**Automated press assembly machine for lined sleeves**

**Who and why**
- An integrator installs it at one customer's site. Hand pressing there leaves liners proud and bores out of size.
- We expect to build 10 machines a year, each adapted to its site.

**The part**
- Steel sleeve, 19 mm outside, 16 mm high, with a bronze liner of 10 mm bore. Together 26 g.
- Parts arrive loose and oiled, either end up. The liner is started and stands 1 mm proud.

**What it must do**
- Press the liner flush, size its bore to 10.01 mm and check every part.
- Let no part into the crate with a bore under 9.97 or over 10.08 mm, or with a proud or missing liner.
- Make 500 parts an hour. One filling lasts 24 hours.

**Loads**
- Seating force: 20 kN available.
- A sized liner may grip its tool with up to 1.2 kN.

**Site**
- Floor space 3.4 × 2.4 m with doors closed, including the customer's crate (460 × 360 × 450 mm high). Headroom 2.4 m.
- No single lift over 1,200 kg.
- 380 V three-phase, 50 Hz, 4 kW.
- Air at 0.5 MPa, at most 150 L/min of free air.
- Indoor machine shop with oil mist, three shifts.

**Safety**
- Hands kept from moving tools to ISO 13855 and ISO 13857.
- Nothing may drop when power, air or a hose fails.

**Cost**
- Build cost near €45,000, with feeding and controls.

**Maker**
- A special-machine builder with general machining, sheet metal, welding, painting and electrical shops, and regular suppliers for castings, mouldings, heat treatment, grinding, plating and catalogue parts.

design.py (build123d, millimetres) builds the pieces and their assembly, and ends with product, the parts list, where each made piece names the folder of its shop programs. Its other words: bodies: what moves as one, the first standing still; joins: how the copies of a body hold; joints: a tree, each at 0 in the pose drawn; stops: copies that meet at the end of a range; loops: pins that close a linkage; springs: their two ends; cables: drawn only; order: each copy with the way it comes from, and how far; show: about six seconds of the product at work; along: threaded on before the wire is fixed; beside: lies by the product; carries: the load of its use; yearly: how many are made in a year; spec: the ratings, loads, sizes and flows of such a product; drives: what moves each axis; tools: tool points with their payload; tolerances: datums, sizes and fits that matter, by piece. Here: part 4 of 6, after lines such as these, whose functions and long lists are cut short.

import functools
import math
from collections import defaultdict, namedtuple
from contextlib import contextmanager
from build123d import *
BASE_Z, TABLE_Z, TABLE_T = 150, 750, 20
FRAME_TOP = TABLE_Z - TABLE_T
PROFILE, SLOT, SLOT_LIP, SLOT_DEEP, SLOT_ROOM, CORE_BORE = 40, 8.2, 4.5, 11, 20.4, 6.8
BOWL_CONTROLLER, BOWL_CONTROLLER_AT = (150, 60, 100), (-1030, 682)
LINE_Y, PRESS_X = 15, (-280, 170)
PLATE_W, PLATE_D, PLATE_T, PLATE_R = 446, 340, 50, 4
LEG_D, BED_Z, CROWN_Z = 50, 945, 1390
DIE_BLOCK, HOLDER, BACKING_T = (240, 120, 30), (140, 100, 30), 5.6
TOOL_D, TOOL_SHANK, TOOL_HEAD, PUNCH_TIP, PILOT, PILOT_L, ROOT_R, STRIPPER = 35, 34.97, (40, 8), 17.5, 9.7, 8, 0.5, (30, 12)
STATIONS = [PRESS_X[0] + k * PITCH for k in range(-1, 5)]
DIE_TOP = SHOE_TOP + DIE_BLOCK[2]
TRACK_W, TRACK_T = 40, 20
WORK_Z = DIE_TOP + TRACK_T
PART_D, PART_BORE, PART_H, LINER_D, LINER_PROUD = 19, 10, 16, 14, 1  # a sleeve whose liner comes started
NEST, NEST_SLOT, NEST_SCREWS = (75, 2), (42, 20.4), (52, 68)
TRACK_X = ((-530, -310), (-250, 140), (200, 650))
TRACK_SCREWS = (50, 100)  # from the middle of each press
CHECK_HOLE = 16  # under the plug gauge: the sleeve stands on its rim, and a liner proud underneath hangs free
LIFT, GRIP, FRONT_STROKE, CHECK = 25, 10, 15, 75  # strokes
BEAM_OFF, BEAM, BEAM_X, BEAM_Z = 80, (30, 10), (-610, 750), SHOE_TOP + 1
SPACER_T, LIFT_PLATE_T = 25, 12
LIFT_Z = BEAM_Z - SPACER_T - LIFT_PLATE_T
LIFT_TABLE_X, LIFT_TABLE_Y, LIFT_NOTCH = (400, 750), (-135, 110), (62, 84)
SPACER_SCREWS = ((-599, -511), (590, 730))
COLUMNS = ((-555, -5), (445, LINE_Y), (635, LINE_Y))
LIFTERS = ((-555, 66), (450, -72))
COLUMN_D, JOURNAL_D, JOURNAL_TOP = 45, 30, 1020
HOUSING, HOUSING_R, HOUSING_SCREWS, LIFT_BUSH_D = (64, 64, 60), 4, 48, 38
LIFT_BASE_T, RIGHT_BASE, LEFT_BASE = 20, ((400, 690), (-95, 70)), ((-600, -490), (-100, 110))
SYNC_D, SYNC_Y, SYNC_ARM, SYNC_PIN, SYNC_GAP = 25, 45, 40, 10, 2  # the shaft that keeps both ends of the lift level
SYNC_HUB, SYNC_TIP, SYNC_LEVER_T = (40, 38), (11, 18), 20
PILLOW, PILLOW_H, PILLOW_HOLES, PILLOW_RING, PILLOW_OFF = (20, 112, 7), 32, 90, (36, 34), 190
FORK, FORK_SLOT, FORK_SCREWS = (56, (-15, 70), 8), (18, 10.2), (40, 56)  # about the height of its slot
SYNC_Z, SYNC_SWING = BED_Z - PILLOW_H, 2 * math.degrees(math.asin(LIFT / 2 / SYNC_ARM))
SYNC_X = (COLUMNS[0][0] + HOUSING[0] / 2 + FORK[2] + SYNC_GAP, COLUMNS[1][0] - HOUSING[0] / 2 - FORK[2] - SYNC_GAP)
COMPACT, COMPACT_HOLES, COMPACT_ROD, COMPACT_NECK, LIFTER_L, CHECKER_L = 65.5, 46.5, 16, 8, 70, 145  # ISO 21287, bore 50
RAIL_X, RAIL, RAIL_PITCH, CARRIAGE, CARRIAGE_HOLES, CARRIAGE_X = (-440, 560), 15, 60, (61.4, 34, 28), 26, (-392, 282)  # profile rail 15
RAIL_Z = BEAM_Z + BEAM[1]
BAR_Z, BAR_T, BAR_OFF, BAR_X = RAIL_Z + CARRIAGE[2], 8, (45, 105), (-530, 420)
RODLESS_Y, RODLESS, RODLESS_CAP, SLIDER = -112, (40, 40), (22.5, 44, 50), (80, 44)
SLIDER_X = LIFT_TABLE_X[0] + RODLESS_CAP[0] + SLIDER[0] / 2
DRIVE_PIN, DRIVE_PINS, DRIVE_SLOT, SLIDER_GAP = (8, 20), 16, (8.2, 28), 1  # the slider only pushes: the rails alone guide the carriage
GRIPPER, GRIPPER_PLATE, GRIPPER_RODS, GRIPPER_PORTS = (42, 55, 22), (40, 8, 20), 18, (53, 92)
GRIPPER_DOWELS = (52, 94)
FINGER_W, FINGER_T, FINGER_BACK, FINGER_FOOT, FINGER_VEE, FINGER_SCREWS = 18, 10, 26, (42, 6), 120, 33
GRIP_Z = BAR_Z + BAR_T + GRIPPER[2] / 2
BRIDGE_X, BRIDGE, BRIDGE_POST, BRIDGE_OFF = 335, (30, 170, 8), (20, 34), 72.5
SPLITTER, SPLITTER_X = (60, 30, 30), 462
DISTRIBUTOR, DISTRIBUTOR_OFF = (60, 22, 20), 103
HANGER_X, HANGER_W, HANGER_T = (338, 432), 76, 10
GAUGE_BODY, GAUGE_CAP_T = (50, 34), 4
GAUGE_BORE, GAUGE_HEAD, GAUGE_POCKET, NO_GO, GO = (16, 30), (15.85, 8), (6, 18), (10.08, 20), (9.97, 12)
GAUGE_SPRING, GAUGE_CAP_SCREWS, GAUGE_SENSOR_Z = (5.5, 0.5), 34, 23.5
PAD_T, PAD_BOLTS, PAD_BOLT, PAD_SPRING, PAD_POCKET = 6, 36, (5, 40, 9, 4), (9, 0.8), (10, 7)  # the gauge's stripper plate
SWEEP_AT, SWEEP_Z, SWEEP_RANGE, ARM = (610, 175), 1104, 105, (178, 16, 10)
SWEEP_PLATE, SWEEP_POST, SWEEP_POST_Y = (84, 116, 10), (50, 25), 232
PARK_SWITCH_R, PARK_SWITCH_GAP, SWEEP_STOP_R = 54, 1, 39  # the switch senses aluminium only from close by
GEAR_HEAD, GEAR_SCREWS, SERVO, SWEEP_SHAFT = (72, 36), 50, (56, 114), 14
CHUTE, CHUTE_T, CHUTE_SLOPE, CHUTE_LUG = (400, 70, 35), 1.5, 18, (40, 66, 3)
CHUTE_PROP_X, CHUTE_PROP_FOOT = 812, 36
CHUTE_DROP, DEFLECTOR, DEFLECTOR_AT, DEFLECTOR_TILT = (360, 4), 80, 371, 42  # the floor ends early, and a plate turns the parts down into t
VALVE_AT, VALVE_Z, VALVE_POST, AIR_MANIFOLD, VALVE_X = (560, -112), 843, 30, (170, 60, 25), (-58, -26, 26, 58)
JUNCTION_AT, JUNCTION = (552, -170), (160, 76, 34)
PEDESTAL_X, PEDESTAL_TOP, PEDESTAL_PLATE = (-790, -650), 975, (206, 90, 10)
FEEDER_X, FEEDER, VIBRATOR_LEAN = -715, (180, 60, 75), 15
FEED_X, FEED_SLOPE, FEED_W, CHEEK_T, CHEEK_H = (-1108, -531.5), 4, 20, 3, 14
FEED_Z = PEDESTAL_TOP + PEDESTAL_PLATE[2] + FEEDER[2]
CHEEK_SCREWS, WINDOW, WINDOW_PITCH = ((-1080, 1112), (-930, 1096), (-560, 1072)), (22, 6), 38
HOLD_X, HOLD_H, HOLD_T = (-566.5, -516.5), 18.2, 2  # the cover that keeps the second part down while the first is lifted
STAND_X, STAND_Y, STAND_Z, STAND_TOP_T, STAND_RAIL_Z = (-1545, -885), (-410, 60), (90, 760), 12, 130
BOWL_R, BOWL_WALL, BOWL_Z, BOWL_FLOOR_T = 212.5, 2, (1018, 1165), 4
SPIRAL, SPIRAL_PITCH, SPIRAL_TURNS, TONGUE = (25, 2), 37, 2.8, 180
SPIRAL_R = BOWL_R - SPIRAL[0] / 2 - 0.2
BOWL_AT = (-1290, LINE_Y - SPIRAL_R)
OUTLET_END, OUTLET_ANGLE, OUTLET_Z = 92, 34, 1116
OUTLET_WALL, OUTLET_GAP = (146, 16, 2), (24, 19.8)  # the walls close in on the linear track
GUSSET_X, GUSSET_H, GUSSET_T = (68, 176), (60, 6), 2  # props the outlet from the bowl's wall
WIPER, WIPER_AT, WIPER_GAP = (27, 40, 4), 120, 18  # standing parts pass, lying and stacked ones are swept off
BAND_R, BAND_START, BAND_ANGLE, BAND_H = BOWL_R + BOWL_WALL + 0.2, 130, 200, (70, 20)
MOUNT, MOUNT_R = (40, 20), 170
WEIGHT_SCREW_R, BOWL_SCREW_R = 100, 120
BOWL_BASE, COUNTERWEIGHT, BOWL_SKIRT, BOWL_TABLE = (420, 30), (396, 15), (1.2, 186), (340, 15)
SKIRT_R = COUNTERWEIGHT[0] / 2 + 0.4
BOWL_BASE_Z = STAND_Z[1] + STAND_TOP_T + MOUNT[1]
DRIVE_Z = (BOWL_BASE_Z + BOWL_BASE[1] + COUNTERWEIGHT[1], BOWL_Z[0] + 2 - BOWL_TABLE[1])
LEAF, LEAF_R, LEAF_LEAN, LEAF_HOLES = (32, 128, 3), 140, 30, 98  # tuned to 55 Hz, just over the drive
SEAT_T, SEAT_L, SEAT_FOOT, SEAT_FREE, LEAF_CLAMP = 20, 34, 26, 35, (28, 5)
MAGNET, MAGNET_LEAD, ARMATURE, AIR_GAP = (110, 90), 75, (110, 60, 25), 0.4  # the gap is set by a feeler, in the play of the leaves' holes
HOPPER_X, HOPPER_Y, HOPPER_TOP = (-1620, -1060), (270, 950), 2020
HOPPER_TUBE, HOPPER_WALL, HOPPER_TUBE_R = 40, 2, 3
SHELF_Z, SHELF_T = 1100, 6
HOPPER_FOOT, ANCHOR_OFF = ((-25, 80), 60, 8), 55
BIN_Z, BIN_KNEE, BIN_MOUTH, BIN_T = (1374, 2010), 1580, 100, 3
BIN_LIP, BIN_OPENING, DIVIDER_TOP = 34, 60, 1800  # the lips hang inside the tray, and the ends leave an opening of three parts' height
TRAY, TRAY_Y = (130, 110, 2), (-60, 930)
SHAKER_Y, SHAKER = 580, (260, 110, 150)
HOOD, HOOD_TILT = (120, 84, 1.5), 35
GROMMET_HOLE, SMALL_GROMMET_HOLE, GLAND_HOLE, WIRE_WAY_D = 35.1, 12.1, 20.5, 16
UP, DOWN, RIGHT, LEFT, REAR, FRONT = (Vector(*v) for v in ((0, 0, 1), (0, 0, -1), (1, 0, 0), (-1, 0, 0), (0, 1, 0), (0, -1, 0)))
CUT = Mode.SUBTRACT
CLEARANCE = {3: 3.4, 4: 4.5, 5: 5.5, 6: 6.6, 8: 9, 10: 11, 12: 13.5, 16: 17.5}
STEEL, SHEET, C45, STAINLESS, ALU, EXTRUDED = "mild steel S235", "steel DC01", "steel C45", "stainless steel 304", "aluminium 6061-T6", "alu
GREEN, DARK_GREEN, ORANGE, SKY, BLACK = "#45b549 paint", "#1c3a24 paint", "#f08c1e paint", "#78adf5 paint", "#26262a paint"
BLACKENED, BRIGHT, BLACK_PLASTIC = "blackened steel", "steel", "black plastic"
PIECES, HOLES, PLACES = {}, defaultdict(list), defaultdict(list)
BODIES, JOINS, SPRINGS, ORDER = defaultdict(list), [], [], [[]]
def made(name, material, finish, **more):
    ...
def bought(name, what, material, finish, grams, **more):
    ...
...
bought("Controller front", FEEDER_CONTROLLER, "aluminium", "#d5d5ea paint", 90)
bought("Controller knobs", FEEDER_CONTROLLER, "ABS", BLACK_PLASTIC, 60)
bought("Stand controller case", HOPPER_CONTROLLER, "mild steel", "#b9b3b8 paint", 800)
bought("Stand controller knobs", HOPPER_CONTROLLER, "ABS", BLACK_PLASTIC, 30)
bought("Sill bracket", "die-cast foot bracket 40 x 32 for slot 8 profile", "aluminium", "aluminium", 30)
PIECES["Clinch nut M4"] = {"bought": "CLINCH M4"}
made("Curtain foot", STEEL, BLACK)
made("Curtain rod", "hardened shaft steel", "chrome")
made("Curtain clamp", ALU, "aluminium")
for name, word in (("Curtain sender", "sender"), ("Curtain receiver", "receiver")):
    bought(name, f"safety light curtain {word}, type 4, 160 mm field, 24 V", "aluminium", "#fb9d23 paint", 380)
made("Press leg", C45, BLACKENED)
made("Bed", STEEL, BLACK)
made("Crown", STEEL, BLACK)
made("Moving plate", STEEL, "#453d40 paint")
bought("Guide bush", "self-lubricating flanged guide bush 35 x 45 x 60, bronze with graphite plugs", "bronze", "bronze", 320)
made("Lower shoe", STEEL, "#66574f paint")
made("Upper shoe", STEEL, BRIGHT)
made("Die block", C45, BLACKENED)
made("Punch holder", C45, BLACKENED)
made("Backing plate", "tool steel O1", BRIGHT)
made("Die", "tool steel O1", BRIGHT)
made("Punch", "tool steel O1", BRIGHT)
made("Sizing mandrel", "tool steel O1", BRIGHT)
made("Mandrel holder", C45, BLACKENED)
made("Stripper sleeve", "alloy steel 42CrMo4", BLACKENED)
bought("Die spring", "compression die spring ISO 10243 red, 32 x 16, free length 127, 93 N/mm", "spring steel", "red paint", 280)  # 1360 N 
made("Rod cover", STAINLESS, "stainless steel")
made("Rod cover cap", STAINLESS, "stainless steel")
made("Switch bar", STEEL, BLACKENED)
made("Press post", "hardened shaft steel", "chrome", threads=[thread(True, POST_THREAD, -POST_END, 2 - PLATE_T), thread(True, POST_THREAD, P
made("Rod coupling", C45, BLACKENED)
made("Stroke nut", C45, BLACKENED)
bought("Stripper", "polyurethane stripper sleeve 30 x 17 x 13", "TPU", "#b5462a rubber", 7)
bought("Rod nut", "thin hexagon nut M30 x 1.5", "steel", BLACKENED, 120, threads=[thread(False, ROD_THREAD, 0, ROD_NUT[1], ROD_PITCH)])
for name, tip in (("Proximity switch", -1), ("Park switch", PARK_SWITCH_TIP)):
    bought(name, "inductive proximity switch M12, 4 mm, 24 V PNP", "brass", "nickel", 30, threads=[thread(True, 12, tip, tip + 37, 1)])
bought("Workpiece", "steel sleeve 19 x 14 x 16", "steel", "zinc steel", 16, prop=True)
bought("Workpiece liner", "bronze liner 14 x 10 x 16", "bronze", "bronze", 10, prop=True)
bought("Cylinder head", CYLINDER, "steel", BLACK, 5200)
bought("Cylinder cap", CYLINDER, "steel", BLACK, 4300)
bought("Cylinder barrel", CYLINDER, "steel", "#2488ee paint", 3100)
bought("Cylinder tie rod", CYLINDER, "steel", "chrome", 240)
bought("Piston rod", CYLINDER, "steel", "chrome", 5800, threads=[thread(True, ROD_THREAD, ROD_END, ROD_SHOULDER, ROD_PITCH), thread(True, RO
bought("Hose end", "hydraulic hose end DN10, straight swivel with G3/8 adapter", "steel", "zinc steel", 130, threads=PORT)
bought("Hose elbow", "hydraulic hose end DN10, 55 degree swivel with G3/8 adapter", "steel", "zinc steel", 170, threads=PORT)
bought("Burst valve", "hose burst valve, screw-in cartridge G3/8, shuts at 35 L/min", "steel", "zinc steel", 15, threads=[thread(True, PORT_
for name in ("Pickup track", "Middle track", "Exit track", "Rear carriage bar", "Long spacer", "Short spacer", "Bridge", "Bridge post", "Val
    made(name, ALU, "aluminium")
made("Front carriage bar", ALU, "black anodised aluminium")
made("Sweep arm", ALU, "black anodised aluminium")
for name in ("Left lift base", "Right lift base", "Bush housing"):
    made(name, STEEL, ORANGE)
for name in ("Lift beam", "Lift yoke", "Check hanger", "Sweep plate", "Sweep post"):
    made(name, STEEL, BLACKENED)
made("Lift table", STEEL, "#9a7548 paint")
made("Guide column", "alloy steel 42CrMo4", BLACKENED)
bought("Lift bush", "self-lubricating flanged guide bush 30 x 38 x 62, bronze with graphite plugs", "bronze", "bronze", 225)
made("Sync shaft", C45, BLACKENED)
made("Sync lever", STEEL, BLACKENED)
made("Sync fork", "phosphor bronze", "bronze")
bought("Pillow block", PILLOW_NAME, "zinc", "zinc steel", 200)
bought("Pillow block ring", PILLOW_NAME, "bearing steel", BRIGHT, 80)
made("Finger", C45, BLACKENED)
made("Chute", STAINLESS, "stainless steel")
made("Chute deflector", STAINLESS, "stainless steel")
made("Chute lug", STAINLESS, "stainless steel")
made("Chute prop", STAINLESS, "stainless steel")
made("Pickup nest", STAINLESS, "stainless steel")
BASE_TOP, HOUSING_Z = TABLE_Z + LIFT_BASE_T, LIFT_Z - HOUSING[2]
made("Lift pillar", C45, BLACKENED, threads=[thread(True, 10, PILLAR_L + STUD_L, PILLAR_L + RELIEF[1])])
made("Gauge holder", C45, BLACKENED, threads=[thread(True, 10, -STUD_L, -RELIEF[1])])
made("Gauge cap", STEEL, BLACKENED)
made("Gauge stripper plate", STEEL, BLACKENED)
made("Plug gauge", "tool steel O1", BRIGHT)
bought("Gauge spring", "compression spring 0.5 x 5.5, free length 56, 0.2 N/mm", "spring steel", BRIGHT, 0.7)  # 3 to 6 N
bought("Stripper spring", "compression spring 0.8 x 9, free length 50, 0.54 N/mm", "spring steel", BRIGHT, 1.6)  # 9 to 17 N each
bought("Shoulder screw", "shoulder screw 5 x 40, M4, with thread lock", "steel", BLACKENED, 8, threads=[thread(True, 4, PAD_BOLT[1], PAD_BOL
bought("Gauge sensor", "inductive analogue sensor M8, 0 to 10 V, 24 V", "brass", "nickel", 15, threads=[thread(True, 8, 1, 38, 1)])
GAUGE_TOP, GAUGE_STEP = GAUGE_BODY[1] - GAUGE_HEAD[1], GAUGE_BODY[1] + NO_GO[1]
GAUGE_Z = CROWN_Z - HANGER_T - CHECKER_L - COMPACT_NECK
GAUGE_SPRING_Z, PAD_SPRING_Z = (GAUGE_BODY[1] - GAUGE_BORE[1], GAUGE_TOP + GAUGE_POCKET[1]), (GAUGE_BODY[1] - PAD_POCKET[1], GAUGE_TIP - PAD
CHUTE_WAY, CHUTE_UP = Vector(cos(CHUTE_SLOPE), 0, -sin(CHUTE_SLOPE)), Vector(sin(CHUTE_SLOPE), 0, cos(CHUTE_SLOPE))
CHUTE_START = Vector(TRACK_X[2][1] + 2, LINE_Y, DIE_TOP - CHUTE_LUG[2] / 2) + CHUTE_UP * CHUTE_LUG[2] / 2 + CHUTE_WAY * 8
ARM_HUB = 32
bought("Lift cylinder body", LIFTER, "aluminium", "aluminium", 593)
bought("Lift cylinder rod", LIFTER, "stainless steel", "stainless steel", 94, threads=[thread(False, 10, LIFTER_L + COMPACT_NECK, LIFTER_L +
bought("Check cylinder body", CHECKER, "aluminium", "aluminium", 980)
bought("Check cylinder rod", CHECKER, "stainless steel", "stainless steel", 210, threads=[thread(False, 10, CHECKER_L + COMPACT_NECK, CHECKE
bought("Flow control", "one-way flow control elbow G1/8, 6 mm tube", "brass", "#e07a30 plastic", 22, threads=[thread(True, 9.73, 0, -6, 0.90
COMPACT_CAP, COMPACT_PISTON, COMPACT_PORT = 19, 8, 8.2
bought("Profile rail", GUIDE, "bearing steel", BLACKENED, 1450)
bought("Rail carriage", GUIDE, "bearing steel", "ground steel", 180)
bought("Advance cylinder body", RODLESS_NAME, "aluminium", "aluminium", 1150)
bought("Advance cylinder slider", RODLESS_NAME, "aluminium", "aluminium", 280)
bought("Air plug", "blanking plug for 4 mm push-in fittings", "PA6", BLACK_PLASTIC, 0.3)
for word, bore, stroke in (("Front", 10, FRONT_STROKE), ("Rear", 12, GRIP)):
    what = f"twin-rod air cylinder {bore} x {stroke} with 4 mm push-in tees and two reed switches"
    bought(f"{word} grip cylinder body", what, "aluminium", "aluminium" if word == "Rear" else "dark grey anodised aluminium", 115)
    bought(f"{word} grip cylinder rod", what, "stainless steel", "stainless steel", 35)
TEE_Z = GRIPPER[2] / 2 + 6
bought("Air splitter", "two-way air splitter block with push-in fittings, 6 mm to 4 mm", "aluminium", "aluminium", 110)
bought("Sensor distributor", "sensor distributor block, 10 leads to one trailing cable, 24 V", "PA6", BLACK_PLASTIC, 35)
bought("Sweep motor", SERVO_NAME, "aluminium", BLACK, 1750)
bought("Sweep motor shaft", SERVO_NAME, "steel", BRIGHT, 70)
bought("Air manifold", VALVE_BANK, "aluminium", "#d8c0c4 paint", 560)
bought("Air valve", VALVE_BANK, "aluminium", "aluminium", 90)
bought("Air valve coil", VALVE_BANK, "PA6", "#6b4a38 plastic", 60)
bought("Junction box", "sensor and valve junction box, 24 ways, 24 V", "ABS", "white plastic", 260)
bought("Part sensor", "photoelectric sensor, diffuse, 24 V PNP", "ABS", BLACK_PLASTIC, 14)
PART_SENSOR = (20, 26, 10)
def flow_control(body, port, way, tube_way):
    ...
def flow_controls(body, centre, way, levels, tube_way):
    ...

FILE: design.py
def build_tracks(table, die_blocks):
    with aside("pickup track"):
        pickup = put("Pickup track", (0, LINE_Y, DIE_TOP))
        spot = Vector(STATIONS[0] + PART_D / 2 + 3, LINE_Y, WORK_Z)  # the first part stops at this pin
        PIECES["Dowel pin 6x24"] = {"bought": "ISO2338 6x24"}
        drill(pickup, spot, DOWN, 5.98, TRACK_T, "ream")
        join("press", put("Dowel pin 6x24", spot + DOWN * 14, UP, 30), pickup)
        nest = put("Pickup nest", (TRACK_X[0][0], LINE_Y, WORK_Z))
        bolt("Button", 4, 10, [(TRACK_X[0][0] + x, LINE_Y, WORK_Z + NEST[1]) for x in NEST_SCREWS], DOWN, [(nest, NEST[1])], (pickup, TRACK_T))
    middle = put("Middle track", (0, LINE_Y, DIE_TOP))
    with aside("exit track"):
        last = put("Exit track", (0, LINE_Y, DIE_TOP))
        drill(last, (STATIONS[4], LINE_Y, WORK_Z), DOWN, CHECK_HOLE, TRACK_T)
        prop = build_chute(last)
    bolt("Cap", 6, 16, [(CHUTE_PROP_X - CHUTE_PROP_FOOT + 14, LINE_Y, TABLE_Z + CHUTE_LUG[2])], DOWN, [(prop, CHUTE_LUG[2])], (table, TABLE_T))
    for track, ends in zip((pickup, middle, last), TRACK_X):
        for x, die_block in zip(PRESS_X, die_blocks):
            spots = [(x + u * off, LINE_Y, WORK_Z) for u in SIDES for off in TRACK_SCREWS if ends[0] < x + u * off < ends[1]]
            if spots:
                bolt("Cap", 6, 25, spots, DOWN, [(track, TRACK_T)], (die_block, DIE_BLOCK[2]), sunk=7)


def build_chute(track):
    end, t = TRACK_X[2][1], CHUTE_LUG[2]
    with aside("chute", DOWN, 60):
        chute = put("Chute", on(CHUTE_START, CHUTE_UP, CHUTE_WAY))
        lug = put("Chute lug", on((end + 2, LINE_Y - TRACK_W / 2, DIE_TOP), DOWN, REAR), DOWN)
        prop = put("Chute prop", on((CHUTE_PROP_X, LINE_Y + TRACK_W / 2, TABLE_Z), UP, FRONT), DOWN)
        tilt = CHUTE_SLOPE + DEFLECTOR_TILT
        deflector = put("Chute deflector", on(CHUTE_START + CHUTE_WAY * DEFLECTOR_AT + CHUTE_UP * CHUTE[2], Vector(sin(tilt), 0, cos(tilt)), Vector(cos(tilt), 0, -sin(tilt))))
        join("weld", chute, lug, prop, deflector)
    bolt("Cap", 6, 16, [(end - x, LINE_Y, DIE_TOP - t) for x in (12, 28)], UP, [(lug, t)], (track, TRACK_T))
    spot = CHUTE_START + CHUTE_WAY * 140 + CHUTE_UP * 20 + REAR * CHUTE[1] / 2
    sensor = put("Part sensor", on(spot, REAR, CHUTE_WAY), REAR, 20)
    drill(chute, spot - CHUTE_UP * 6, FRONT, 6, CHUTE_T)
    bolt("Cap", 3, 16, [spot + CHUTE_UP * 7 + CHUTE_WAY * u * 6 + REAR * PART_SENSOR[2] for u in SIDES], FRONT, [(sensor, PART_SENSOR[2]), (chute, CHUTE_T)], nuts=True)
    return prop


SYNC_WAY = Vector(0, -cos(SYNC_SWING / 2), -sin(SYNC_SWING / 2))
SYNC_PINS = [Vector(x, SYNC_Y, SYNC_Z) + SYNC_WAY * SYNC_ARM for x in SYNC_X]


def build_sync_shaft():
    """It hangs under the beds. If one lift cylinder pushes alone, its twist lets that end lead by 0.45 mm."""
    body, across, rings, levers = "sync shaft", RIGHT.cross(SYNC_WAY), [], []
    for k, (u, x) in enumerate(zip(SIDES, PRESS_X), 1):
        spot = (x + u * PILLOW_OFF, SYNC_Y)
        housing, inner = put_unit(["Pillow block", ("Pillow block ring", body)], (*spot, SYNC_Z), RIGHT * u, 60)
        with then(DOWN * 60, RIGHT * u * 80):
            bolt("Cap", 8, 20, grid(*spot, BED_Z - PILLOW[2], 0, PILLOW_HOLES), UP, [(housing, PILLOW[2])], (f"Bed-{k}", PLATE_T))
        rings.append(inner)
    sync = put("Sync shaft", on((SYNC_X[0], SYNC_Y, SYNC_Z), RIGHT, across), RIGHT, 1000, body)
    for inner in rings:
        seat = place_of(inner).position + RIGHT * (PILLOW[0] + PILLOW_RING[1]) / 4
        drill(inner, seat + DOWN * PILLOW_RING[0] / 2, UP, 5, (PILLOW_RING[0] - SYNC_D + 1) / 2, "tap")
        put("Set screw M5x6", on(seat + DOWN * (SYNC_D / 2 + 6), DOWN), DOWN, 20, body)
    for u, x in zip(SIDES, SYNC_X):
        end = Vector(x, SYNC_Y, SYNC_Z)
        lever = put("Sync lever", on(end, LEFT * u, SYNC_WAY), RIGHT * u, 40, body)
        drill(lever, end, LEFT * u, SYNC_D + 0.02, SYNC_LEVER_T, "ream")
        middle = end + LEFT * u * SYNC_LEVER_T / 2
        drill(lever, middle + across * u * SYNC_HUB[1] / 2, -across * u, 8, SYNC_HUB[1], "ream")
        with then(RIGHT * u * 60):
            dowels(8, 36, [middle + across * 18], -across, [(None, 18 - SYNC_D / 2)], (sync, SYNC_D))
        levers.append(lever)
    return levers


def build_lift(table, levers):
    top = LIFT_Z + LIFT_PLATE_T
    plates = []
    for left, word, (x, y) in ((True, "Left", LEFT_BASE), (False, "Right", RIGHT_BASE)):
        columns = [spot for spot in COLUMNS if (spot[0] < 0) == left]
        lifter, inward = LIFTERS[not left], RIGHT if left else LEFT
        with aside(f"{word.lower()} lift"):
            with aside(f"{word.lower()} lift plate"):
                lift_plate = put("Lift yoke" if left else "Lift table", (0, 0, LIFT_Z), body="lift")
                for spot in columns:
                    housing = put("Bush housing", on((*spot, HOUSING_Z), UP, -inward), DOWN, body="lift")
                    drill(housing, (*spot, LIFT_Z), DOWN, LIFT_BUSH_D, HOUSING[2], "ream")
                    drill(lift_plate, (*spot, top), DOWN, JOURNAL_D + 4, LIFT_PLATE_T)
                    bolt("Cap", 6, 25, grid(*spot, top, HOUSING_SCREWS, HOUSING_SCREWS), DOWN, [(lift_plate, LIFT_PLATE_T)], (housing, HOUSING[2]))
                    join("press", put("Lift bush", (*spot, HOUSING_Z), DOWN, 70, "lift"), housing)
                    if spot == columns[0]:
                        seat, across = Vector(*spot, SYNC_PINS[0].Z) + inward * HOUSING[0] / 2, UP.cross(inward)
                        fork = put("Sync fork", on(seat, inward, across), inward, 40, "lift")
                        bolt("Cap", 6, 16, [seat + inward * FORK[2] + across * y + UP * FORK_SCREWS[1] for y in span(FORK_SCREWS[0])], -inward, [(fork, FORK[2])], (housing, HOUSING[0]), locked=True)
                ports = REAR if left else FRONT
                body, _ = put_unit([("Lift cylinder body", "lift"), "Lift cylinder rod"], on((*lifter, LIFT_Z), DOWN, RIGHT if left else LEFT), DOWN)
                bolt("Countersunk", 8, 25, grid(*lifter, top, COMPACT_HOLES, COMPACT_HOLES), DOWN, [(lift_plate, LIFT_PLATE_T)], (body, LIFTER_L))
                flow_controls(body, lifter, ports, (LIFT_Z - COMPACT_PORT, LIFT_Z - LIFTER_L + COMPACT_PORT), LEFT if left else RIGHT)
            pillar = put("Lift pillar", (*lifter, BASE_TOP), DOWN, 30)
            posts = put_all("Guide column", [(*spot, BASE_TOP) for spot in columns], DOWN, 120)
            base = put(f"{word} lift base", (0, 0, TABLE_Z), DOWN)
            for spot, copy in zip((lifter, *columns), (pillar, *posts)):
                bolt("Countersunk", 10, 40, [(*spot, TABLE_Z)], UP, [(base, LIFT_BASE_T)], (copy, 100))
        spots = [(x[0] + 45, y[0] + 16, BASE_TOP), (x[1] - 14, y[1] - 14, BASE_TOP)] if left else [(x[0] + 100, y[1] - 16, BASE_TOP), (x[1] - 16, y[0] + 16, BASE_TOP)]
        bolt("Cap", 8, 35, spots, DOWN, [(base, LIFT_BASE_T)], (table, TABLE_T))
        with then(DOWN * 60, FRONT * 60):
            dowels(SYNC_PIN, 30, [SYNC_PINS[not left] + inward * SYNC_LEVER_T], -inward, [], (levers[not left], SYNC_LEVER_T))
        plates.append(lift_plate)
    return plates


def build_transfer(plates):
    top, bar_top = LIFT_Z + LIFT_PLATE_T, BAR_Z + BAR_T
    carriages = {}
    for v in SIDES:
        y = LINE_Y + v * BEAM_OFF
        spacers = [put(name, (0, y, top), body="lift") for name in ("Short spacer", "Long spacer")]
        beam = put("Lift beam", (0, y, BEAM_Z), UP, 500, "lift")
        for xs, spacer, lift_plate in zip(SPACER_SCREWS, spacers, plates):
            bolt("Cap", 8, 45, [(x, y, RAIL_Z) for x in xs], DOWN, [(beam, BEAM[1]), (spacer, SPACER_T)], (lift_plate, LIFT_PLATE_T))
        rail = new("Profile rail", (mid(RAIL_X), y, RAIL_Z), "lift")
        carriages[v] = [new("Rail carriage", (x, y, RAIL_Z), "carriage") for x in CARRIAGE_X]
        step([rail], UP, 500)
        bolt("Cap", 4, 16, [(mid(RAIL_X) + k * RAIL_PITCH, y, RAIL_Z + RAIL) for k in range(-8, 9)], DOWN, [(rail, RAIL)], (beam, BEAM[1]), sunk=5.3)
        step(carriages[v][:1], LEFT, 90)
        step(carriages[v][1:], RIGHT, 320)
    with aside("advance cylinder"):
        body, slider = put_unit([("Advance cylinder body", "lift"), ("Advance cylinder slider", "carriage")], (mid(LIFT_TABLE_X), RODLESS_Y, top))
        for x, way in zip(LIFT_TABLE_X, (LEFT, RIGHT)):
            flow_control(body, Vector(x, RODLESS_Y, top + RODLESS[1] / 2), way, FRONT)
        d, length = DRIVE_PIN
        PIECES[f"Dowel pin {d}x{length}"] = {"bought": f"ISO2338 {d}x{length}"}
        for spot in grid(SLIDER_X, RODLESS_Y, BAR_Z - SLIDER_GAP, 0, DRIVE_PINS):
            drill(slider, spot, DOWN, d + 0.03, length - BAR_T - SLIDER_GAP, "ream", False)
            join("glue", slider, put(f"Dowel pin {d}x{length}", (*spot[:2], bar_top - length), UP, 30, "carriage"))  # retaining compound: no press force goes through the cylinder
    bolt("Cap", 5, 60, grid(mid(LIFT_TABLE_X), RODLESS_Y, top + RODLESS_CAP[2], long(LIFT_TABLE_X) - RODLESS_CAP[0], 30), DOWN, [(body, RODLESS_CAP[2])], (plates[1], LIFT_PLATE_T))
    bars = {}
    for v, word in ((-1, "Front"), (1, "Rear")):
        with aside(f"{word.lower()} carriage bar", UP, 450):
            bars[v] = put(f"{word} carriage bar", (0, LINE_Y, BAR_Z), body="carriage")
            for k, x in enumerate(STATIONS[:-1]):
                moving = f"{word.lower()} finger {k + 1}"
                dowels(4, 12, [(x, LINE_Y + v * y, BAR_Z) for y in GRIPPER_DOWELS], UP, [], (bars[v], BAR_T))
                cylinder, rods = put_unit([(f"{word} grip cylinder body", "carriage"), (f"{word} grip cylinder rod", moving)], on((x, LINE_Y, GRIP_Z), UP, RIGHT * v))
                bolt("Cap", 4, 30, [(x + u * 12, LINE_Y + v * y, bar_top + GRIPPER[2]) for u, y in ((-1, 84), (1, 84))], DOWN, [(cylinder, GRIPPER[2])], (bars[v], BAR_T))
                if k == 0:
                    join("press", cylinder, *put_all("Air plug", [on((x - 13, LINE_Y + v * y, GRIP_Z + TEE_Z), LEFT) for y in GRIPPER_PORTS], LEFT, 15, "carriage"))
                finger = put("Finger", on((x, LINE_Y + v * GRIP, GRIP_Z - FINGER_T / 2), UP, RIGHT * v), FRONT * v, 30, moving)
                # Flush heads clear the feed track when a front finger finds no part.
                bolt("Countersunk", 3, 12, grid(x, LINE_Y + v * (GRIP + FINGER_BACK - FINGER_FOOT[1]), GRIP_Z, FINGER_SCREWS, 0), REAR * v, [(finger, FINGER_FOOT[1])], (rods, GRIPPER_PLATE[1]), locked=True)
        for x, carriage in zip(CARRIAGE_X, carriages[v]):
            bolt("Cap", 4, 12, grid(x, LINE_Y + v * BEAM_OFF, bar_top, CARRIAGE_HOLES, CARRIAGE_HOLES), DOWN, [(bars[v], BAR_T)], (carriage, 12))
    posts = {v: put("Bridge post", (BRIDGE_X, LINE_Y + v * BRIDGE_OFF, bar_top), body="carriage") for v in SIDES}
    bridge = put("Bridge", (BRIDGE_X, LINE_Y, bar_top + BRIDGE_POST[1]), body="carriage")
    for v in SIDES:
        bolt("Cap", 5, 50, grid(BRIDGE_X, LINE_Y + v * BRIDGE_OFF, bar_top + BRIDGE_POST[1] + BRIDGE[2], 15, 0), DOWN, [(bridge, BRIDGE[2]), (posts[v], BRIDGE_POST[1])], (bars[v], BAR_T))
    splitter = put("Air splitter", (SPLITTER_X, LINE_Y - BRIDGE_OFF, bar_top), body="carriage")
    bolt("Cap", 4, 35, grid(SPLITTER_X, LINE_Y - BRIDGE_OFF, bar_top + SPLITTER[2], 46, 0), DOWN, [(splitter, SPLITTER[2])], (bars[-1], BAR_T))
    distributor = put("Sensor distributor", (SPLITTER_X, LINE_Y - DISTRIBUTOR_OFF, bar_top), body="carriage")
    bolt("Cap", 4, 16, grid(SPLITTER_X, LINE_Y - DISTRIBUTOR_OFF, bar_top + DISTRIBUTOR[2], 46, 0), DOWN, [(distributor, DISTRIBUTOR[2])], (bars[-1], BAR_T), sunk=DISTRIBUTOR[2] - 9)


def build_gauge_head(top):
    """The plug is sprung, and the sensor reads how far it is pushed back at full stroke: 2.5 mm by a good part, 3.5 by a liner proud on top, 1.5 by one proud underneath,
    more by a tight bore, and not at all by a wide bore, a missing liner or no part. The stripper plate keeps the part on the track."""
    place, under = on(top, DOWN), top + DOWN * GAUGE_BODY[1]
    holder = put("Gauge holder", place, body="plunger")
    drill(holder, under, UP, *GAUGE_BORE, "bore", False)
    fit_spring("Gauge spring", top + DOWN * GAUGE_SPRING_Z[0], long(GAUGE_SPRING_Z), "plunger", "gauge")
    gauge = put("Plug gauge", place, DOWN, 50, "gauge")
    drill(gauge, top + DOWN * GAUGE_TOP, DOWN, *GAUGE_POCKET, "bore", False)
    cap = put("Gauge cap", on(under, DOWN), DOWN, 50, "plunger")
    drill(cap, under, DOWN, CLEARANCE[10] + ROOT_R, GAUGE_CAP_T)
    bolt("Countersunk", 4, 12, grid(*(under + DOWN * GAUGE_CAP_T), 0, GAUGE_CAP_SCREWS), UP, [(cap, GAUGE_CAP_T)], (holder, GAUGE_BODY[1]), locked=True)
    spots, seat = [top + RIGHT * x for x in span(PAD_BOLTS)], PAD_SPRING_Z[1] - PAD_BOLT[1]
    for spot in spots:
        drill(holder, spot, DOWN, PAD_BOLT[0] + 0.1, GAUGE_BODY[1])
        drill(holder, spot, DOWN, PAD_BOLT[2] + 1, seat, "bore", False)
        drill(holder, spot + DOWN * GAUGE_BODY[1], UP, *PAD_POCKET, "bore", False)
        drill(cap, spot + DOWN * GAUGE_BODY[1], DOWN, PAD_POCKET[0], GAUGE_CAP_T)
        fit_spring("Stripper spring", spot + DOWN * PAD_SPRING_Z[0], long(PAD_SPRING_Z), "plunger", "gauge stripper")
    pad = put("Gauge stripper plate", on(top + DOWN * PAD_SPRING_Z[1], DOWN), DOWN, 30, "gauge stripper")
    drill(pad, top + DOWN * PAD_SPRING_Z[1], DOWN, CLEARANCE[10], PAD_T)
    for spot in spots:
        drill(pad, spot + DOWN * PAD_SPRING_Z[1], DOWN, 4, PAD_T, "tap")
    put_all("Shoulder screw", [on(spot + DOWN * seat, DOWN) for spot in spots], UP, 80, "gauge stripper")
    way, level, wall = (RIGHT + REAR).normalized(), top + DOWN * GAUGE_SENSOR_Z, (GAUGE_BODY[0] - GAUGE_BORE[0]) / 2
    drill(holder, level + way * GAUGE_BODY[0] / 2, -way, 8, wall + 2, "tap", True, 1)
    drill(holder, level - way * GAUGE_BODY[0] / 2, way, 6, 6, through=False)  # for a hook spanner
    put("Gauge sensor", on(level + way * GAUGE_BORE[0] / 2, way, UP), way, 30, "plunger")


def build_check(crown):
    x, top = STATIONS[4], CROWN_Z - HANGER_T
    with aside("check station", RIGHT, 120):
        hanger = put("Check hanger", (0, LINE_Y, top))
        body, _ = put_unit(["Check cylinder body", ("Check cylinder rod", "plunger")], on((x, LINE_Y, top), DOWN, FRONT), DOWN)
        bolt("Countersunk", 8, 25, grid(x, LINE_Y, CROWN_Z, COMPACT_HOLES, COMPACT_HOLES), DOWN, [(hanger, HANGER_T)], (body, CHECKER_L))
        with aside("gauge head", DOWN, 30):
            build_gauge_head(Vector(x, LINE_Y, GAUGE_Z))
        flow_controls(body, (x, LINE_Y), RIGHT, (top - COMPACT_PORT, top - CHECKER_L + COMPACT_PORT), REAR)
    for v in SIDES:
        with then(REAR * v * 40, RIGHT * 300):
            bolt("Cap", 8, 25, [(HANGER_X[0] + 12, LINE_Y + v * 22, top)], UP, [(hanger, HANGER_T)], (crown, PLATE_T))


def build_sweep(table):
    x, y = SWEEP_AT
    top = SWEEP_Z + SWEEP_PLATE[2]
    post = put("Sweep post", (x, SWEEP_POST_Y, TABLE_Z))
    with through_rear_bay():
        bolt("Cap", 8, 35, grid(x, SWEEP_POST_Y, FRAME_TOP, 26, 0), UP, [(table, TABLE_T)], (post, 100))
    with aside("sweep"):
        mount = put("Sweep plate", (x, y, SWEEP_Z))
        drill(mount, (x, y, top), DOWN, 40.5, SWEEP_PLATE[2])
        # A stop pin stands 0.5 beyond each end of the arm's swing, and the servo homes on the park switch.
        stops = [Vector(x, y, top) + Vector(-SWEEP_STOP_R, v * (ARM[1] / 2 + 3.5)).rotate(Axis.Z, angle) for v, angle in ((1, 0), (-1, SWEEP_RANGE))]
        dowels(6, 24, stops, DOWN, [], (mount, SWEEP_PLATE[2]))
        drill(mount, (x - PARK_SWITCH_R, y, top), DOWN, 12, SWEEP_PLATE[2], "tap", True, 1)
        put("Park switch", (x - PARK_SWITCH_R, y, SWEEP_Z), UP, 30)
        motor, _ = put_unit(["Sweep motor", ("Sweep motor shaft", "sweep")], (x, y, top))
        bolt("Cap", 5, 20, grid(x, y, SWEEP_Z, GEAR_SCREWS, GEAR_SCREWS), UP, [(mount, SWEEP_PLATE[2])], (motor, GEAR_HEAD[1]))
        arm = put("Sweep arm", on((x, y, GRIP_Z - ARM[2] / 2), UP, LEFT), DOWN, 30, "sweep")
        drill(arm, (x, y, GRIP_Z + ARM[2] / 2), DOWN, SWEEP_SHAFT, ARM[2], "ream")
        drill(arm, (x + ARM_HUB / 2, y, GRIP_Z), LEFT, 6, ARM_HUB / 2 - SWEEP_SHAFT / 2 + 1, "tap")
        put("Set screw M6x10", on((x + SWEEP_SHAFT / 2 - 1 + 10, y, GRIP_Z), RIGHT), RIGHT, 20, "sweep")
    bolt("Cap", 8, 25, grid(x, SWEEP_POST_Y, top, 26, 0), DOWN, [(mount, SWEEP_PLATE[2])], (post, 100))


def build_valves(table):
    x, y = VALVE_AT
    top = VALVE_Z + AIR_MANIFOLD[2]
    with aside("valve bank", FRONT, 200):
        post = put("Valve post", (x, y, TABLE_Z))
        manifold = new("Air manifold", (x, y, VALVE_Z))
        valves = [new("Air valve", (x + off, y, top)) for off in VALVE_X]
        step([manifold, *valves, *(new("Air valve coil", on((x + off, y, top), UP, way)) for way in (RIGHT, LEFT) for off in VALVE_X)], UP, 100)
        bolt("Cap", 8, 45, [(x, y, top)], DOWN, [(manifold, AIR_MANIFOLD[2])], (post, VALVE_Z - TABLE_Z))
    with through_rear_bay():
        bolt("Cap", 8, 35, [(x, y, FRAME_TOP)], UP, [(table, TABLE_T)], (post, VALVE_Z - TABLE_Z))
    box = put("Junction box", (*JUNCTION_AT, TABLE_Z), FRONT)
    bolt("Cap", 5, 20, grid(JUNCTION_AT[0], JUNCTION_AT[1] - 22, TABLE_Z + JUNCTION[2], JUNCTION[0] - 24, 0), DOWN, [(box, JUNCTION[2])], (table, TABLE_T), sunk=JUNCTION[2] - 10)


# Linear feeder
made("Pedestal", EXTRUDED, "aluminium")
made("Pedestal plate", STEEL, BLACK)
made("Feed track floor", ALU, "aluminium")
made("Front cheek", STAINLESS, "stainless steel")
made("Rear cheek", STAINLESS, "stainless steel")
made("Hold-down", STAINLESS, "stainless steel")
LINEAR = "electromagnetic linear vibrator actuator 220 V 40 W, 50 Hz"
bought("Linear vibrator base", LINEAR, "cast iron", BLACK, 3600)
bought("Linear vibrator top", LINEAR, "aluminium", BLACK, 420)
SHAKER_NAME = "electromagnetic hopper vibrator actuator 220 V 80 W, 50 Hz"
bought("Hopper vibrator base", SHAKER_NAME, "cast iron", "#5f8fd8 paint", 11000)
bought("Hopper vibrator top", SHAKER_NAME, "aluminium", "#5f8fd8 paint", 1300)


def feed_floor(x):
    return WORK_Z + 0.5 + (FEED_X[1] - x) * tan(FEED_SLOPE)


def feed_outline(above):
    a, b = FEED_X
    return [(b, FEED_Z), (b, feed_floor(b) + above), (a, feed_floor(a) + above), (a, feed_floor(a) - 26), (FEEDER_X - FEEDER[0] / 2 - 20, FEED_Z)]


def make_pedestal():
    return profile("Pedestal", PEDESTAL_TOP - TABLE_Z)


def make_pedestal_plate():
    return plate("Pedestal plate", *PEDESTAL_PLATE, r=5)


def make_feed_track_floor():
    return shaped("Feed track floor", feed_outline(0), FEED_W)


def cheek(name):
    """Its nose reaches over the pickup nest, beside the second part, and carries the hold-down."""
    foot_corner, _, *rest = feed_outline(CHEEK_H)
    (a, b), chin = HOLD_X, WORK_Z + NEST[1] + 1.5
    nose = [(FEED_X[1], chin), (b, chin), (b, feed_floor(b) + HOLD_H), (a, feed_floor(a) + HOLD_H), (a, feed_floor(a) + CHEEK_H)]
    with BuildPart() as side:
        with BuildSketch():
            add(outline([foot_corner, *nose, *rest]))
            with Locations(*[(x, feed_floor(x) + CHEEK_H / 2 - 1) for x in range(FEED_X[0] + 24, int(FEED_X[1]) - 12, WINDOW_PITCH)]):
                SlotOverall(*WINDOW, rotation=-FEED_SLOPE, mode=CUT)
        extrude(amount=CHEEK_T)
        holes(name)
    return side.part


def make_front_cheek():
    return cheek("Front cheek")


def make_rear_cheek():
    return cheek("Rear cheek")


def make_hold_down():
    return plate("Hold-down", long(HOLD_X), FEED_W + 2 * CHEEK_T, HOLD_T, r=1)


def vibrator_base(name, length, width, height):
    """The base with its magnet and two leaning leaf springs; parts travel toward +x."""
    lean, top = height * tan(VIBRATOR_LEAN) * 0.6, 0.8 * height
    with BuildPart() as base:
        block(length + 20, width + 26, (0, 8), r=4)
        block(0.74 * length, width, (8, 0.45 * height))
        block((-0.25 * length, 0), width - 10, (8, 0.7 * height))
        for x in span(0.8 * length):
            extrude(outline([(x + lean / 2 - 2, 8), (x + lean / 2 + 2, 8), (x - lean / 2 + 2, top), (x - lean / 2 - 2, top)], Plane.XZ), amount=0.4 * width, both=True)
        holes(name)
    return base.part


def make_linear_vibrator_base():
    return vibrator_base("Linear vibrator base", *FEEDER)


def make_linear_vibrator_top():
    length, width, height = FEEDER
    with BuildPart() as top:
        block(length, width, (0.8 * height, height))
        block((1.5, 14), width - 10, (0.5 * height, height))  # armature
        block(length - 40, (FEED_W / 2 + CHEEK_T, FEED_W / 2 + CHEEK_T + 12), (height, height + 22))
        holes("Linear vibrator top")
    return top.part

def make_hopper_vibrator_base():
    return vibrator_base("Hopper vibrator base", *SHAKER)


def make_hopper_vibrator_top():
    length, width, height = SHAKER
    with BuildPart() as top:
        block(length, width, (0.8 * height, height))
        block((1.5, 22), width - 10, (0.5 * height, height))  # armature
        holes("Hopper vibrator top")
    return top.part


def build_linear_feeder(table):
    top, body = PEDESTAL_TOP + PEDESTAL_PLATE[2], "track"
    posts = put_all("Pedestal", [(x, LINE_Y, TABLE_Z) for x in PEDESTAL_X])
    base = put("Pedestal plate", (FEEDER_X, LINE_Y, PEDESTAL_TOP))
    for x, post in zip(PEDESTAL_X, posts):
        with through_rear_bay():
            bolt("Cap", 8, 35, [(x, LINE_Y, FRAME_TOP)], UP, [(table, TABLE_T)], (post, 100))
        bolt("Countersunk", 8, 25, [(x, LINE_Y, top)], DOWN, [(base, PEDESTAL_PLATE[2])], (post, 100))
    vibrator, head = put_unit(["Linear vibrator base", ("Linear vibrator top", body)], (FEEDER_X, LINE_Y, top))
    bolt("Cap", 5, 16, grid(FEEDER_X, LINE_Y, top + 8, FEEDER[0], FEEDER[1] + 14), DOWN, [(vibrator, 8)], (base, PEDESTAL_PLATE[2]), locked=True)
    face = LINE_Y - FEED_W / 2 - CHEEK_T
    with aside("feed track"):
        rear = put("Rear cheek", on((0, LINE_Y + FEED_W / 2 + CHEEK_T, 0), FRONT), body=body)
        downhill = Vector(cos(FEED_SLOPE), 0, -sin(FEED_SLOPE))
        join("weld", rear, put("Hold-down", on((mid(HOLD_X), LINE_Y, feed_floor(mid(HOLD_X)) + HOLD_H), downhill.cross(REAR), downhill), body=body))
        floor = put("Feed track floor", on((0, LINE_Y + FEED_W / 2, 0), FRONT), FRONT, body=body)
        front = put("Front cheek", on((0, LINE_Y - FEED_W / 2, 0), FRONT), FRONT, body=body)
        bolt("Button", 4, 35, [(x, face, z) for x, z in CHEEK_SCREWS], REAR, [(front, CHEEK_T), (floor, FEED_W), (rear, CHEEK_T)], nuts=True)
        x = FEED_X[0] + 24 + 3 * WINDOW_PITCH  # track full
        spot = Vector(x, LINE_Y + FEED_W / 2 + CHEEK_T, feed_floor(x) - 2)
        sensor = put("Part sensor", on(spot, REAR, LEFT), REAR, 20, body)
        bolt("Cap", 3, 40, [spot + Vector(u * 6, PART_SENSOR[2], -7) for u in SIDES], FRONT, [(sensor, PART_SENSOR[2]), (rear, CHEEK_T), (floor, FEED_W), (front, CHEEK_T)], nuts=True)
    bolt("Cap", 6, 35, [(FEEDER_X + u * 50, face, FEED_Z + 12) for u in SIDES], REAR, [(front, CHEEK_T), (floor, FEED_W), (rear, CHEEK_T)], (head, 12), locked=True)


# Bowl feeder and its stand
for name in ("Stand post", "Stand rail", "Stand top cross rail", "Stand low cross rail"):
    made(name, EXTRUDED, "aluminium")
made("Stand top", STEEL, GREEN)
for name in ("Bowl base", "Counterweight", "Bowl table", "Spring seat"):
    made(name, STEEL, SKY)
for name in ("Bowl wall", "Bowl floor", "Bowl spiral", "Bowl band", "Bowl wiper", "Outlet wall", "Outlet gusset"):
    made(name, STAINLESS, "stainless steel")
made("Bowl skirt", STAINLESS, "stainless steel")
made("Leaf spring", "spring steel", BLACKENED)
made("Leaf clamp", STEEL, "zinc steel")
bought("Rubber mount", "rubber buffer mount 40 x 20 M8, stud and tapped hole", "rubber", "grey rubber", 70, threads=[thread(True, 8, MOUNT[1], MOUNT[1] + 14)])
BOWL_MAGNET = "electromagnet actuator for bowl feeder, 220 V 300 VA, 50 Hz"
bought("Bowl magnet", BOWL_MAGNET, "electrical steel", BLACK, 6500)
bought("Bowl armature", BOWL_MAGNET, "electrical steel", BLACK, 1250)
SPIRAL_Z = BOWL_Z[0] + 2 + BOWL_FLOOR_T - SPIRAL[1] / 2
SPIRAL_START = 90 + 360 * SPIRAL_TURNS  # it climbs clockwise, and leaves at the rear
LEAF_HALF = long(DRIVE_Z) / 2
TONGUE_Z = SPIRAL_Z - SPIRAL[1] / 2 + SPIRAL_PITCH * SPIRAL_TURNS


def make_stand_post():
    return profile("Stand post", long(STAND_Z))


def make_stand_rail():
    return profile("Stand rail", long(STAND_X) - 2 * PROFILE)


def make_stand_top_cross_rail():
    return profile("Stand top cross rail", long(STAND_Y) - 2 * PROFILE)


def make_stand_low_cross_rail():
    return profile("Stand low cross rail", long(STAND_Y) - 2 * PROFILE)


def make_stand_top():
    return plate("Stand top", long(STAND_X), long(STAND_Y), STAND_TOP_T, r=5)


def make_bowl_base():
    return disc("Bowl base", *BOWL_BASE)


def make_counterweight():
    return disc("Counterweight", *COUNTERWEIGHT)


def make_bowl_table():
    return disc("Bowl table", *BOWL_TABLE)


def make_spring_seat():
    """About the middle of its leaf: the slanted face carries the leaf's lower end."""
    def face(along):
        return along * sin(LEAF_LEAN) - LEAF[2] / 2 * cos(LEAF_LEAN), along * cos(LEAF_LEAN) + LEAF[2] / 2 * sin(LEAF_LEAN)

    top, low = face(-SEAT_FREE), face((-LEAF_HALF - LEAF[2] / 2 * sin(LEAF_LEAN)) / cos(LEAF_LEAN))
    with BuildPart() as seat:
        extrude(outline([low, top, (top[0] - SEAT_L * cos(LEAF_LEAN), top[1] + SEAT_L * sin(LEAF_LEAN)), (low[0] - SEAT_FOOT, low[1])]), amount=SEAT_T, dir=UP)
        holes("Spring seat")
        for hole in HOLES["Spring seat"]:  # the thread's mouth
            peg(hole.d, 2, Vector(hole.at) - Vector(hole.along), Vector(hole.along), CUT)
    return seat.part


def make_leaf_spring():
    return plate("Leaf spring", *LEAF, r=3)


def make_leaf_clamp():
    return disc("Leaf clamp", *LEAF_CLAMP)


def make_rubber_mount():
    with BuildPart() as mount:
        rod(MOUNT[0], 0, MOUNT[1])
        rod(8, MOUNT[1], MOUNT[1] + 14)
        holes("Rubber mount")
    return mount.part


def make_bowl_magnet():
    top = long(DRIVE_Z) - ARMATURE[2] - AIR_GAP
    with BuildPart() as magnet:
        block(MAGNET[0] + 44, 60, (0, 10))
        block(MAGNET[0], 50, (10, top))
        block(70, MAGNET[1], (top - 70, top - 8), r=12)  # coil
        holes("Bowl magnet")
    return magnet.part


def make_bowl_armature():
    return plate("Bowl armature", *ARMATURE)


def ring(inner, t, height, angle=360):
    """A rolled sheet; it starts on the +x axis and runs counterclockwise."""
    with BuildPart() as part:
        revolve(outline([(inner, 0), (inner + t, 0), (inner + t, height), (inner, height)], Plane.XZ), Axis.Z, angle)
    return part.part


def make_bowl_skirt():
    with BuildPart() as skirt:
        add(ring(SKIRT_R, *BOWL_SKIRT))
        holes("Bowl skirt")
    return skirt.part


def make_bowl_wall():
    with BuildPart() as wall:
        add(ring(BOWL_R, BOWL_WALL, long(BOWL_Z)))
        with Locations(Location((0, 0, OUTLET_Z - BOWL_Z[0]), (0, 0, OUTLET_END - OUTLET_ANGLE))):
            add(ring(BOWL_R - 5, 10, long(BOWL_Z), OUTLET_ANGLE), mode=CUT)
    return wall.part


def make_bowl_band():
    """A strip round the rim, whose lower edge climbs against the spiral."""
    with BuildPart() as band:
        add(ring(BAND_R, BOWL_WALL, BAND_H[0], BAND_ANGLE))
        path = Helix(long(BAND_H[::-1]) * 360 / BAND_ANGLE, long(BAND_H[::-1]), BAND_R + BOWL_WALL / 2, mode=Mode.PRIVATE)
        with BuildSketch(Plane.XZ):
            with Locations((BAND_R + BOWL_WALL / 2, 0)):
                Rectangle(10, BAND_H[0], align=(Align.CENTER, Align.MAX))
        sweep(path=path, is_frenet=True, mode=CUT)
    return band.part


FLOOR_NOTCH = (SPIRAL[0] + 1, 22)


def make_bowl_floor():
    with BuildPart() as floor:
        rod(2 * BOWL_R - 0.4, 0, BOWL_FLOOR_T)
        with Locations(Rot(0, 0, SPIRAL_START - FLOOR_NOTCH[1] + 0.2)):  # the spiral starts flush in this notch
            add(ring(BOWL_R - FLOOR_NOTCH[0], FLOOR_NOTCH[0], BOWL_FLOOR_T, FLOOR_NOTCH[1]), mode=CUT)
        holes("Bowl floor")
    return floor.part


def make_bowl_spiral():
    """A flat bar wound on edge, from the +x axis; its straight end is the outlet."""
    with BuildPart() as spiral:
        with BuildLine():
            coil = Helix(SPIRAL_PITCH, SPIRAL_PITCH * SPIRAL_TURNS, SPIRAL_R, lefthand=True)
        with BuildSketch(Plane(coil @ 0, x_dir=RIGHT, z_dir=coil % 0)):
            Rectangle(*SPIRAL)
        sweep(path=coil, is_frenet=True)
        extrude(spiral.faces().sort_by_distance(coil @ 1 + (coil % 1) * 5)[0], amount=TONGUE, dir=FRONT.rotate(Axis.Z, -360 * SPIRAL_TURNS))
    return spiral.part


def make_bowl_wiper():
    """About the bowl's axis; parts come from +y."""
    reach, length, t = WIPER
    with BuildPart() as wiper:
        with BuildSketch():
            Polygon((BOWL_R - reach, -length / 2), (BOWL_R, -length / 2), (BOWL_R, length / 2), (BOWL_R - 3, length / 2), align=None)
            Circle(BOWL_R - 0.1, mode=Mode.INTERSECT)
        extrude(amount=t)
    return wiper.part


def make_outlet_wall():
    return plate("Outlet wall", *OUTLET_WALL, r=2)


def make_outlet_gusset():
    """From the bowl's axis along the outlet, and down from its underside; it sits on the sill of the wall's notch."""
    (start, end), (deep, tip) = GUSSET_X, GUSSET_H
    wall = math.sqrt((BOWL_R + BOWL_WALL) ** 2 - (SPIRAL_R - GUSSET_T / 2) ** 2)
    sill = OUTLET_Z - TONGUE_Z
    return shaped("Outlet gusset", [(start, 0), (start, sill), (wall, sill), (wall, -deep), (wall + tip, -deep), (end, -tip), (end, 0)], GUSSET_T)


def build_bowl():
    x0, x1 = STAND_X[0] + PROFILE / 2, STAND_X[1] - PROFILE / 2
    y0, y1 = STAND_Y[0] + PROFILE / 2, STAND_Y[1] - PROFILE / 2
    top_z, deck = STAND_Z[1] - PROFILE / 2, STAND_Z[1] + STAND_TOP_T
    x, y = BOWL_AT
    with aside("bowl stand", LEFT, 500):
        posts = {}
        for v, row in zip(SIDES, (y0, y1)):
            with aside(f"stand side {v + 2}", REAR * v):
                for u, column in zip(SIDES, (x0, x1)):
                    posts[u, v] = put("Stand post", on((column, row, STAND_Z[0]), UP, RIGHT), RIGHT * u)
                    if u < 0:
                        rails = put_all("Stand rail", [on((x0 + PROFILE / 2, row, z), RIGHT) for z in (STAND_RAIL_Z, top_z)], RIGHT)
                    for rail, z in zip(rails, (STAND_RAIL_Z, top_z)):
                        butt(posts[u, v], rail, (column, row, z), LEFT * u)
            if v < 0:
                low = put_all("Stand low cross rail", [on((column, y0 + PROFILE / 2, STAND_RAIL_Z + PROFILE), REAR) for column in (x0, x1)], REAR)
            for u, column, rail in zip(SIDES, (x0, x1), low):
                butt(posts[u, v], rail, (column, row, STAND_RAIL_Z + PROFILE), FRONT * v)
        top = put("Stand top", (mid(STAND_X), mid(STAND_Y), STAND_Z[1]))
        for (u, v), post in posts.items():
            column, row = (x0, x1)[u > 0], (y0, y1)[v > 0]
            drill(post, (column, row, STAND_Z[1]), DOWN, 8, 15, "tap", False)
            bolt("Countersunk", 8, 25, [(column, row, deck)], DOWN, [(top, STAND_TOP_T)], locked=True)
            drill(post, (column, row, STAND_Z[0]), UP, 8, 24, "tap", False)
            with aside(f"stand foot {u + 2}{v + 2}", DOWN, 40):
                put("Stand foot", (column, row, 0))
                put("Nut M8", (column, row, STAND_Z[0] - NUT_M8[2]))
        for column in (x0, x1):
            rail = put("Stand top cross rail", on((column, y0 + PROFILE / 2, top_z), REAR), DOWN, 60)
            bolt("Cap", 8, 40, grid(column, mid(STAND_Y), top_z - PROFILE / 2, 0, 260), UP, [(rail, PROFILE)], (top, STAND_TOP_T), sunk=SLOT_DEEP)
        spots = [Vector(BOWL_CONTROLLER_AT[0] + u * 40, STAND_Y[0], top_z) for u in SIDES]
        slot_nuts(spots, REAR, RIGHT)
        case, _ = put_unit(["Stand controller case", "Stand controller knobs"], (BOWL_CONTROLLER_AT[0], STAND_Y[0], BOWL_CONTROLLER_AT[1]), FRONT)
        bolt("Cap", 6, 12, [p + FRONT * 3 for p in spots], REAR, [(case, 3)])
        drill(top, (x, y + MAGNET_LEAD, deck), DOWN, WIRE_WAY_D, STAND_TOP_T)
        put("Stand grommet", (x, y + MAGNET_LEAD, deck), UP, 20)
        with aside("bowl drive"):
            mounts = build_bowl_drive()
        for mount in mounts:
            bolt("Cap", 8, 20, [place_of(mount).position + DOWN * STAND_TOP_T], UP, [(top, STAND_TOP_T)], (mount, MOUNT[1]), locked=True)
        with aside("bowl"):
            floor = put("Bowl floor", (x, y, BOWL_Z[0] + 2), body="bowl")
            spiral = put("Bowl spiral", Location((x, y, SPIRAL_Z), (0, 0, SPIRAL_START)), body="bowl")
            wall = put("Bowl wall", (x, y, BOWL_Z[0]), DOWN, 160, "bowl")
            join("weld", wall, floor, spiral, put("Bowl band", Location((x, y, BOWL_Z[1] - BAND_H[0]), (0, 0, BAND_START)), UP, 100, "bowl"))
            outlet = TONGUE_Z + SPIRAL[1]
            join("weld", put("Outlet gusset", on((x, LINE_Y + GUSSET_T / 2, TONGUE_Z), FRONT), REAR, 60, "bowl"), wall, spiral)
            for v in SIDES:
                start, end = (Vector(x + TONGUE - back, LINE_Y + v * gap / 2, outlet + OUTLET_WALL[1] / 2) for back, gap in zip((OUTLET_WALL[0], 0), OUTLET_GAP))
                along = (end - start).normalized()
                join("weld", spiral, put("Outlet wall", on((start + end) / 2, UP.cross(along) * v, along), UP, 60, "bowl"))
            climb = math.degrees(math.atan(SPIRAL_PITCH / (2 * math.pi * SPIRAL_R)))
            place = Location((x, y, outlet - SPIRAL_PITCH * (WIPER_AT - 90) / 360 + WIPER_GAP), (0, 0, WIPER_AT)) * Rot(-climb, 0, 0)
            join("weld", wall, put("Bowl wiper", place, -Vector(cos(WIPER_AT), sin(WIPER_AT)), 60, "bowl"))
        spots = [Vector(x, y, BOWL_Z[0] + 2 + BOWL_FLOOR_T) + way * BOWL_SCREW_R for way in (RIGHT, REAR, LEFT, FRONT)]
        bolt("Button", 8, 16, spots, DOWN, [(floor, BOWL_FLOOR_T)], ("Bowl table-1", BOWL_TABLE[1]), locked=True)


def build_bowl_drive():
    centre = Vector(*BOWL_AT)
    spokes = [Vector(cos(angle), sin(angle)) for angle in range(45, 360, 90)]
    base = put("Bowl base", centre + UP * BOWL_BASE_Z)
    weight = put("Counterweight", centre + UP * (BOWL_BASE_Z + BOWL_BASE[1]))
    bolt("Countersunk", 10, 40, [centre + spoke * WEIGHT_SCREW_R + UP * BOWL_BASE_Z for spoke in spokes], UP, [(base, BOWL_BASE[1])], (weight, COUNTERWEIGHT[1]), locked=True)
    sides = {1: [], -1: []}  # each leaf's place, as it stands and turned end for end
    for spoke in spokes:
        for flip in sides:
            sides[flip].append(on(centre + spoke * LEAF_R + UP * mid(DRIVE_Z), spoke, UP.cross(spoke) * flip))
    seats = {1: put_all("Spring seat", [place * Pos(0, 0, -SEAT_T / 2) for place in sides[1]])}
    join("weld", weight, *seats[1])
    lead = centre + REAR * MAGNET_LEAD
    for copy, z, way, t in ((weight, DRIVE_Z[0], DOWN, COUNTERWEIGHT[1]), (base, BOWL_BASE_Z, UP, BOWL_BASE[1])):
        drill(copy, lead + UP * z, way, WIRE_WAY_D, t)
        drill(copy, lead + UP * z, way, WIRE_WAY_D + 4, 0, "sink")  # no sharp edge meets the cord
    feet = [centre + way * MOUNT_R + UP * (BOWL_BASE_Z - MOUNT[1]) for way in (RIGHT, REAR, LEFT, FRONT)]
    for spot in feet:
        tap(base, spot + UP * MOUNT[1], UP, 8, 14, BOWL_BASE[1])
    mounts = put_all("Rubber mount", feet, DOWN, 30)
    magnet, armature = step([new("Bowl magnet", centre + UP * DRIVE_Z[0]), new("Bowl armature", centre + UP * (DRIVE_Z[1] - ARMATURE[2]), "bowl")], UP, 100)
    bolt("Cap", 8, 20, grid(*BOWL_AT, DRIVE_Z[0] + 10, MAGNET[0] + 24, 0), DOWN, [(magnet, 10)], (weight, COUNTERWEIGHT[1]), locked=True)
    with aside("bowl table"):
        table = put("Bowl table", centre + UP * DRIVE_Z[1], body="bowl")
        seats[-1] = put_all("Spring seat", [place * Pos(0, 0, -SEAT_T / 2) for place in sides[-1]], DOWN, body="bowl")
        join("weld", table, *seats[-1])
    bolt("Countersunk", 8, 30, grid(*BOWL_AT, DRIVE_Z[1] + BOWL_TABLE[1], 70, 0), DOWN, [(table, BOWL_TABLE[1])], (armature, ARMATURE[2]), locked=True)
    for k, spoke in enumerate(spokes):
        middle, ahead = centre + spoke * LEAF_R + UP * mid(DRIVE_Z), UP.cross(spoke)
        along, normal = ahead * sin(LEAF_LEAN) + UP * cos(LEAF_LEAN), ahead * cos(LEAF_LEAN) - UP * sin(LEAF_LEAN)
        leaf = put("Leaf spring", on(middle - normal * LEAF[2] / 2, normal, spoke), spoke, 80)
        SPRINGS.append({"copy": leaf, "from": ["frame", list(middle - along * LEAF[1] / 2)], "to": ["bowl", list(middle + along * LEAF[1] / 2)]})
        for flip, body in ((1, "frame"), (-1, "bowl")):
            spot = middle + (normal * LEAF[2] / 2 - along * LEAF_HOLES / 2) * flip
            clamp = put("Leaf clamp", on(spot, normal * flip, spoke), spoke, 80, body)
            bolt("Cap", 10, 25, [spot + normal * flip * LEAF_CLAMP[1]], -normal * flip, [(clamp, LEAF_CLAMP[1]), (leaf, LEAF[2])], (seats[flip][k], 40), locked=True)
    skirt = put("Bowl skirt", centre + UP * (BOWL_BASE_Z + BOWL_BASE[1]), UP, 220)
    for angle in (60, 180, 300):
        way = Vector(cos(angle), sin(angle))
        bolt("Button", 5, 10, [centre + way * (SKIRT_R + BOWL_SKIRT[0]) + UP * (DRIVE_Z[0] - COUNTERWEIGHT[1] / 2)], -way, [(skirt, BOWL_SKIRT[0] + 0.4)], (weight, 50), locked=True)
    return mounts


# Hopper
for name in ("Hopper post", "Hopper long rail", "Hopper short rail", "Hopper shelf", "Hopper foot"):
    made(name, STEEL, GREEN)
for name in ("Hopper side", "Hopper end", "Hopper divider", "Tray", "Tray end", "Tray hood"):
    made(name, STAINLESS, "stainless steel")
bought("Level switch", "paddle level switch for bowl feeders, 24 V", "aluminium", "aluminium", 120)
BIN_W, BIN_D = long(HOPPER_X) - 2 * HOPPER_TUBE, long(HOPPER_Y) - 2 * HOPPER_TUBE
BIN_GAP = 0.05  # the bin drops into its frame
BIN_RUN = (BIN_W - BIN_MOUTH) / 2
HOPPER_SIDE_LINE = [(-(BIN_Z[1] - BIN_KNEE), BIN_T / 2), (0, BIN_T / 2), *((BIN_KNEE - BIN_Z[0] + lip, BIN_T / 2 + BIN_RUN) for lip in (0, BIN_LIP))]
TRAY_LINE = channel_line(*TRAY)
HOOD_LINE = channel_line(TRAY[0] + 2 * HOOD[2], HOOD[1], HOOD[2])
TRAY_Z = SHELF_Z + SHELF_T + SHAKER[2]


def hopper_tube(name, length):
    return tube(name, length, HOPPER_TUBE, HOPPER_WALL, HOPPER_TUBE_R)


def make_hopper_post():
    return hopper_tube("Hopper post", HOPPER_TOP - HOPPER_FOOT[2])


def make_hopper_long_rail():
    return hopper_tube("Hopper long rail", BIN_D)


def make_hopper_short_rail():
    return hopper_tube("Hopper short rail", BIN_W)


def make_hopper_shelf():
    return plate("Hopper shelf", BIN_W - 4, long(HOPPER_Y), SHELF_T, r=3)


def make_hopper_side():
    return folded("Hopper side", HOPPER_SIDE_LINE, BIN_T, BIN_D - 2 * (BIN_T + BIN_GAP))
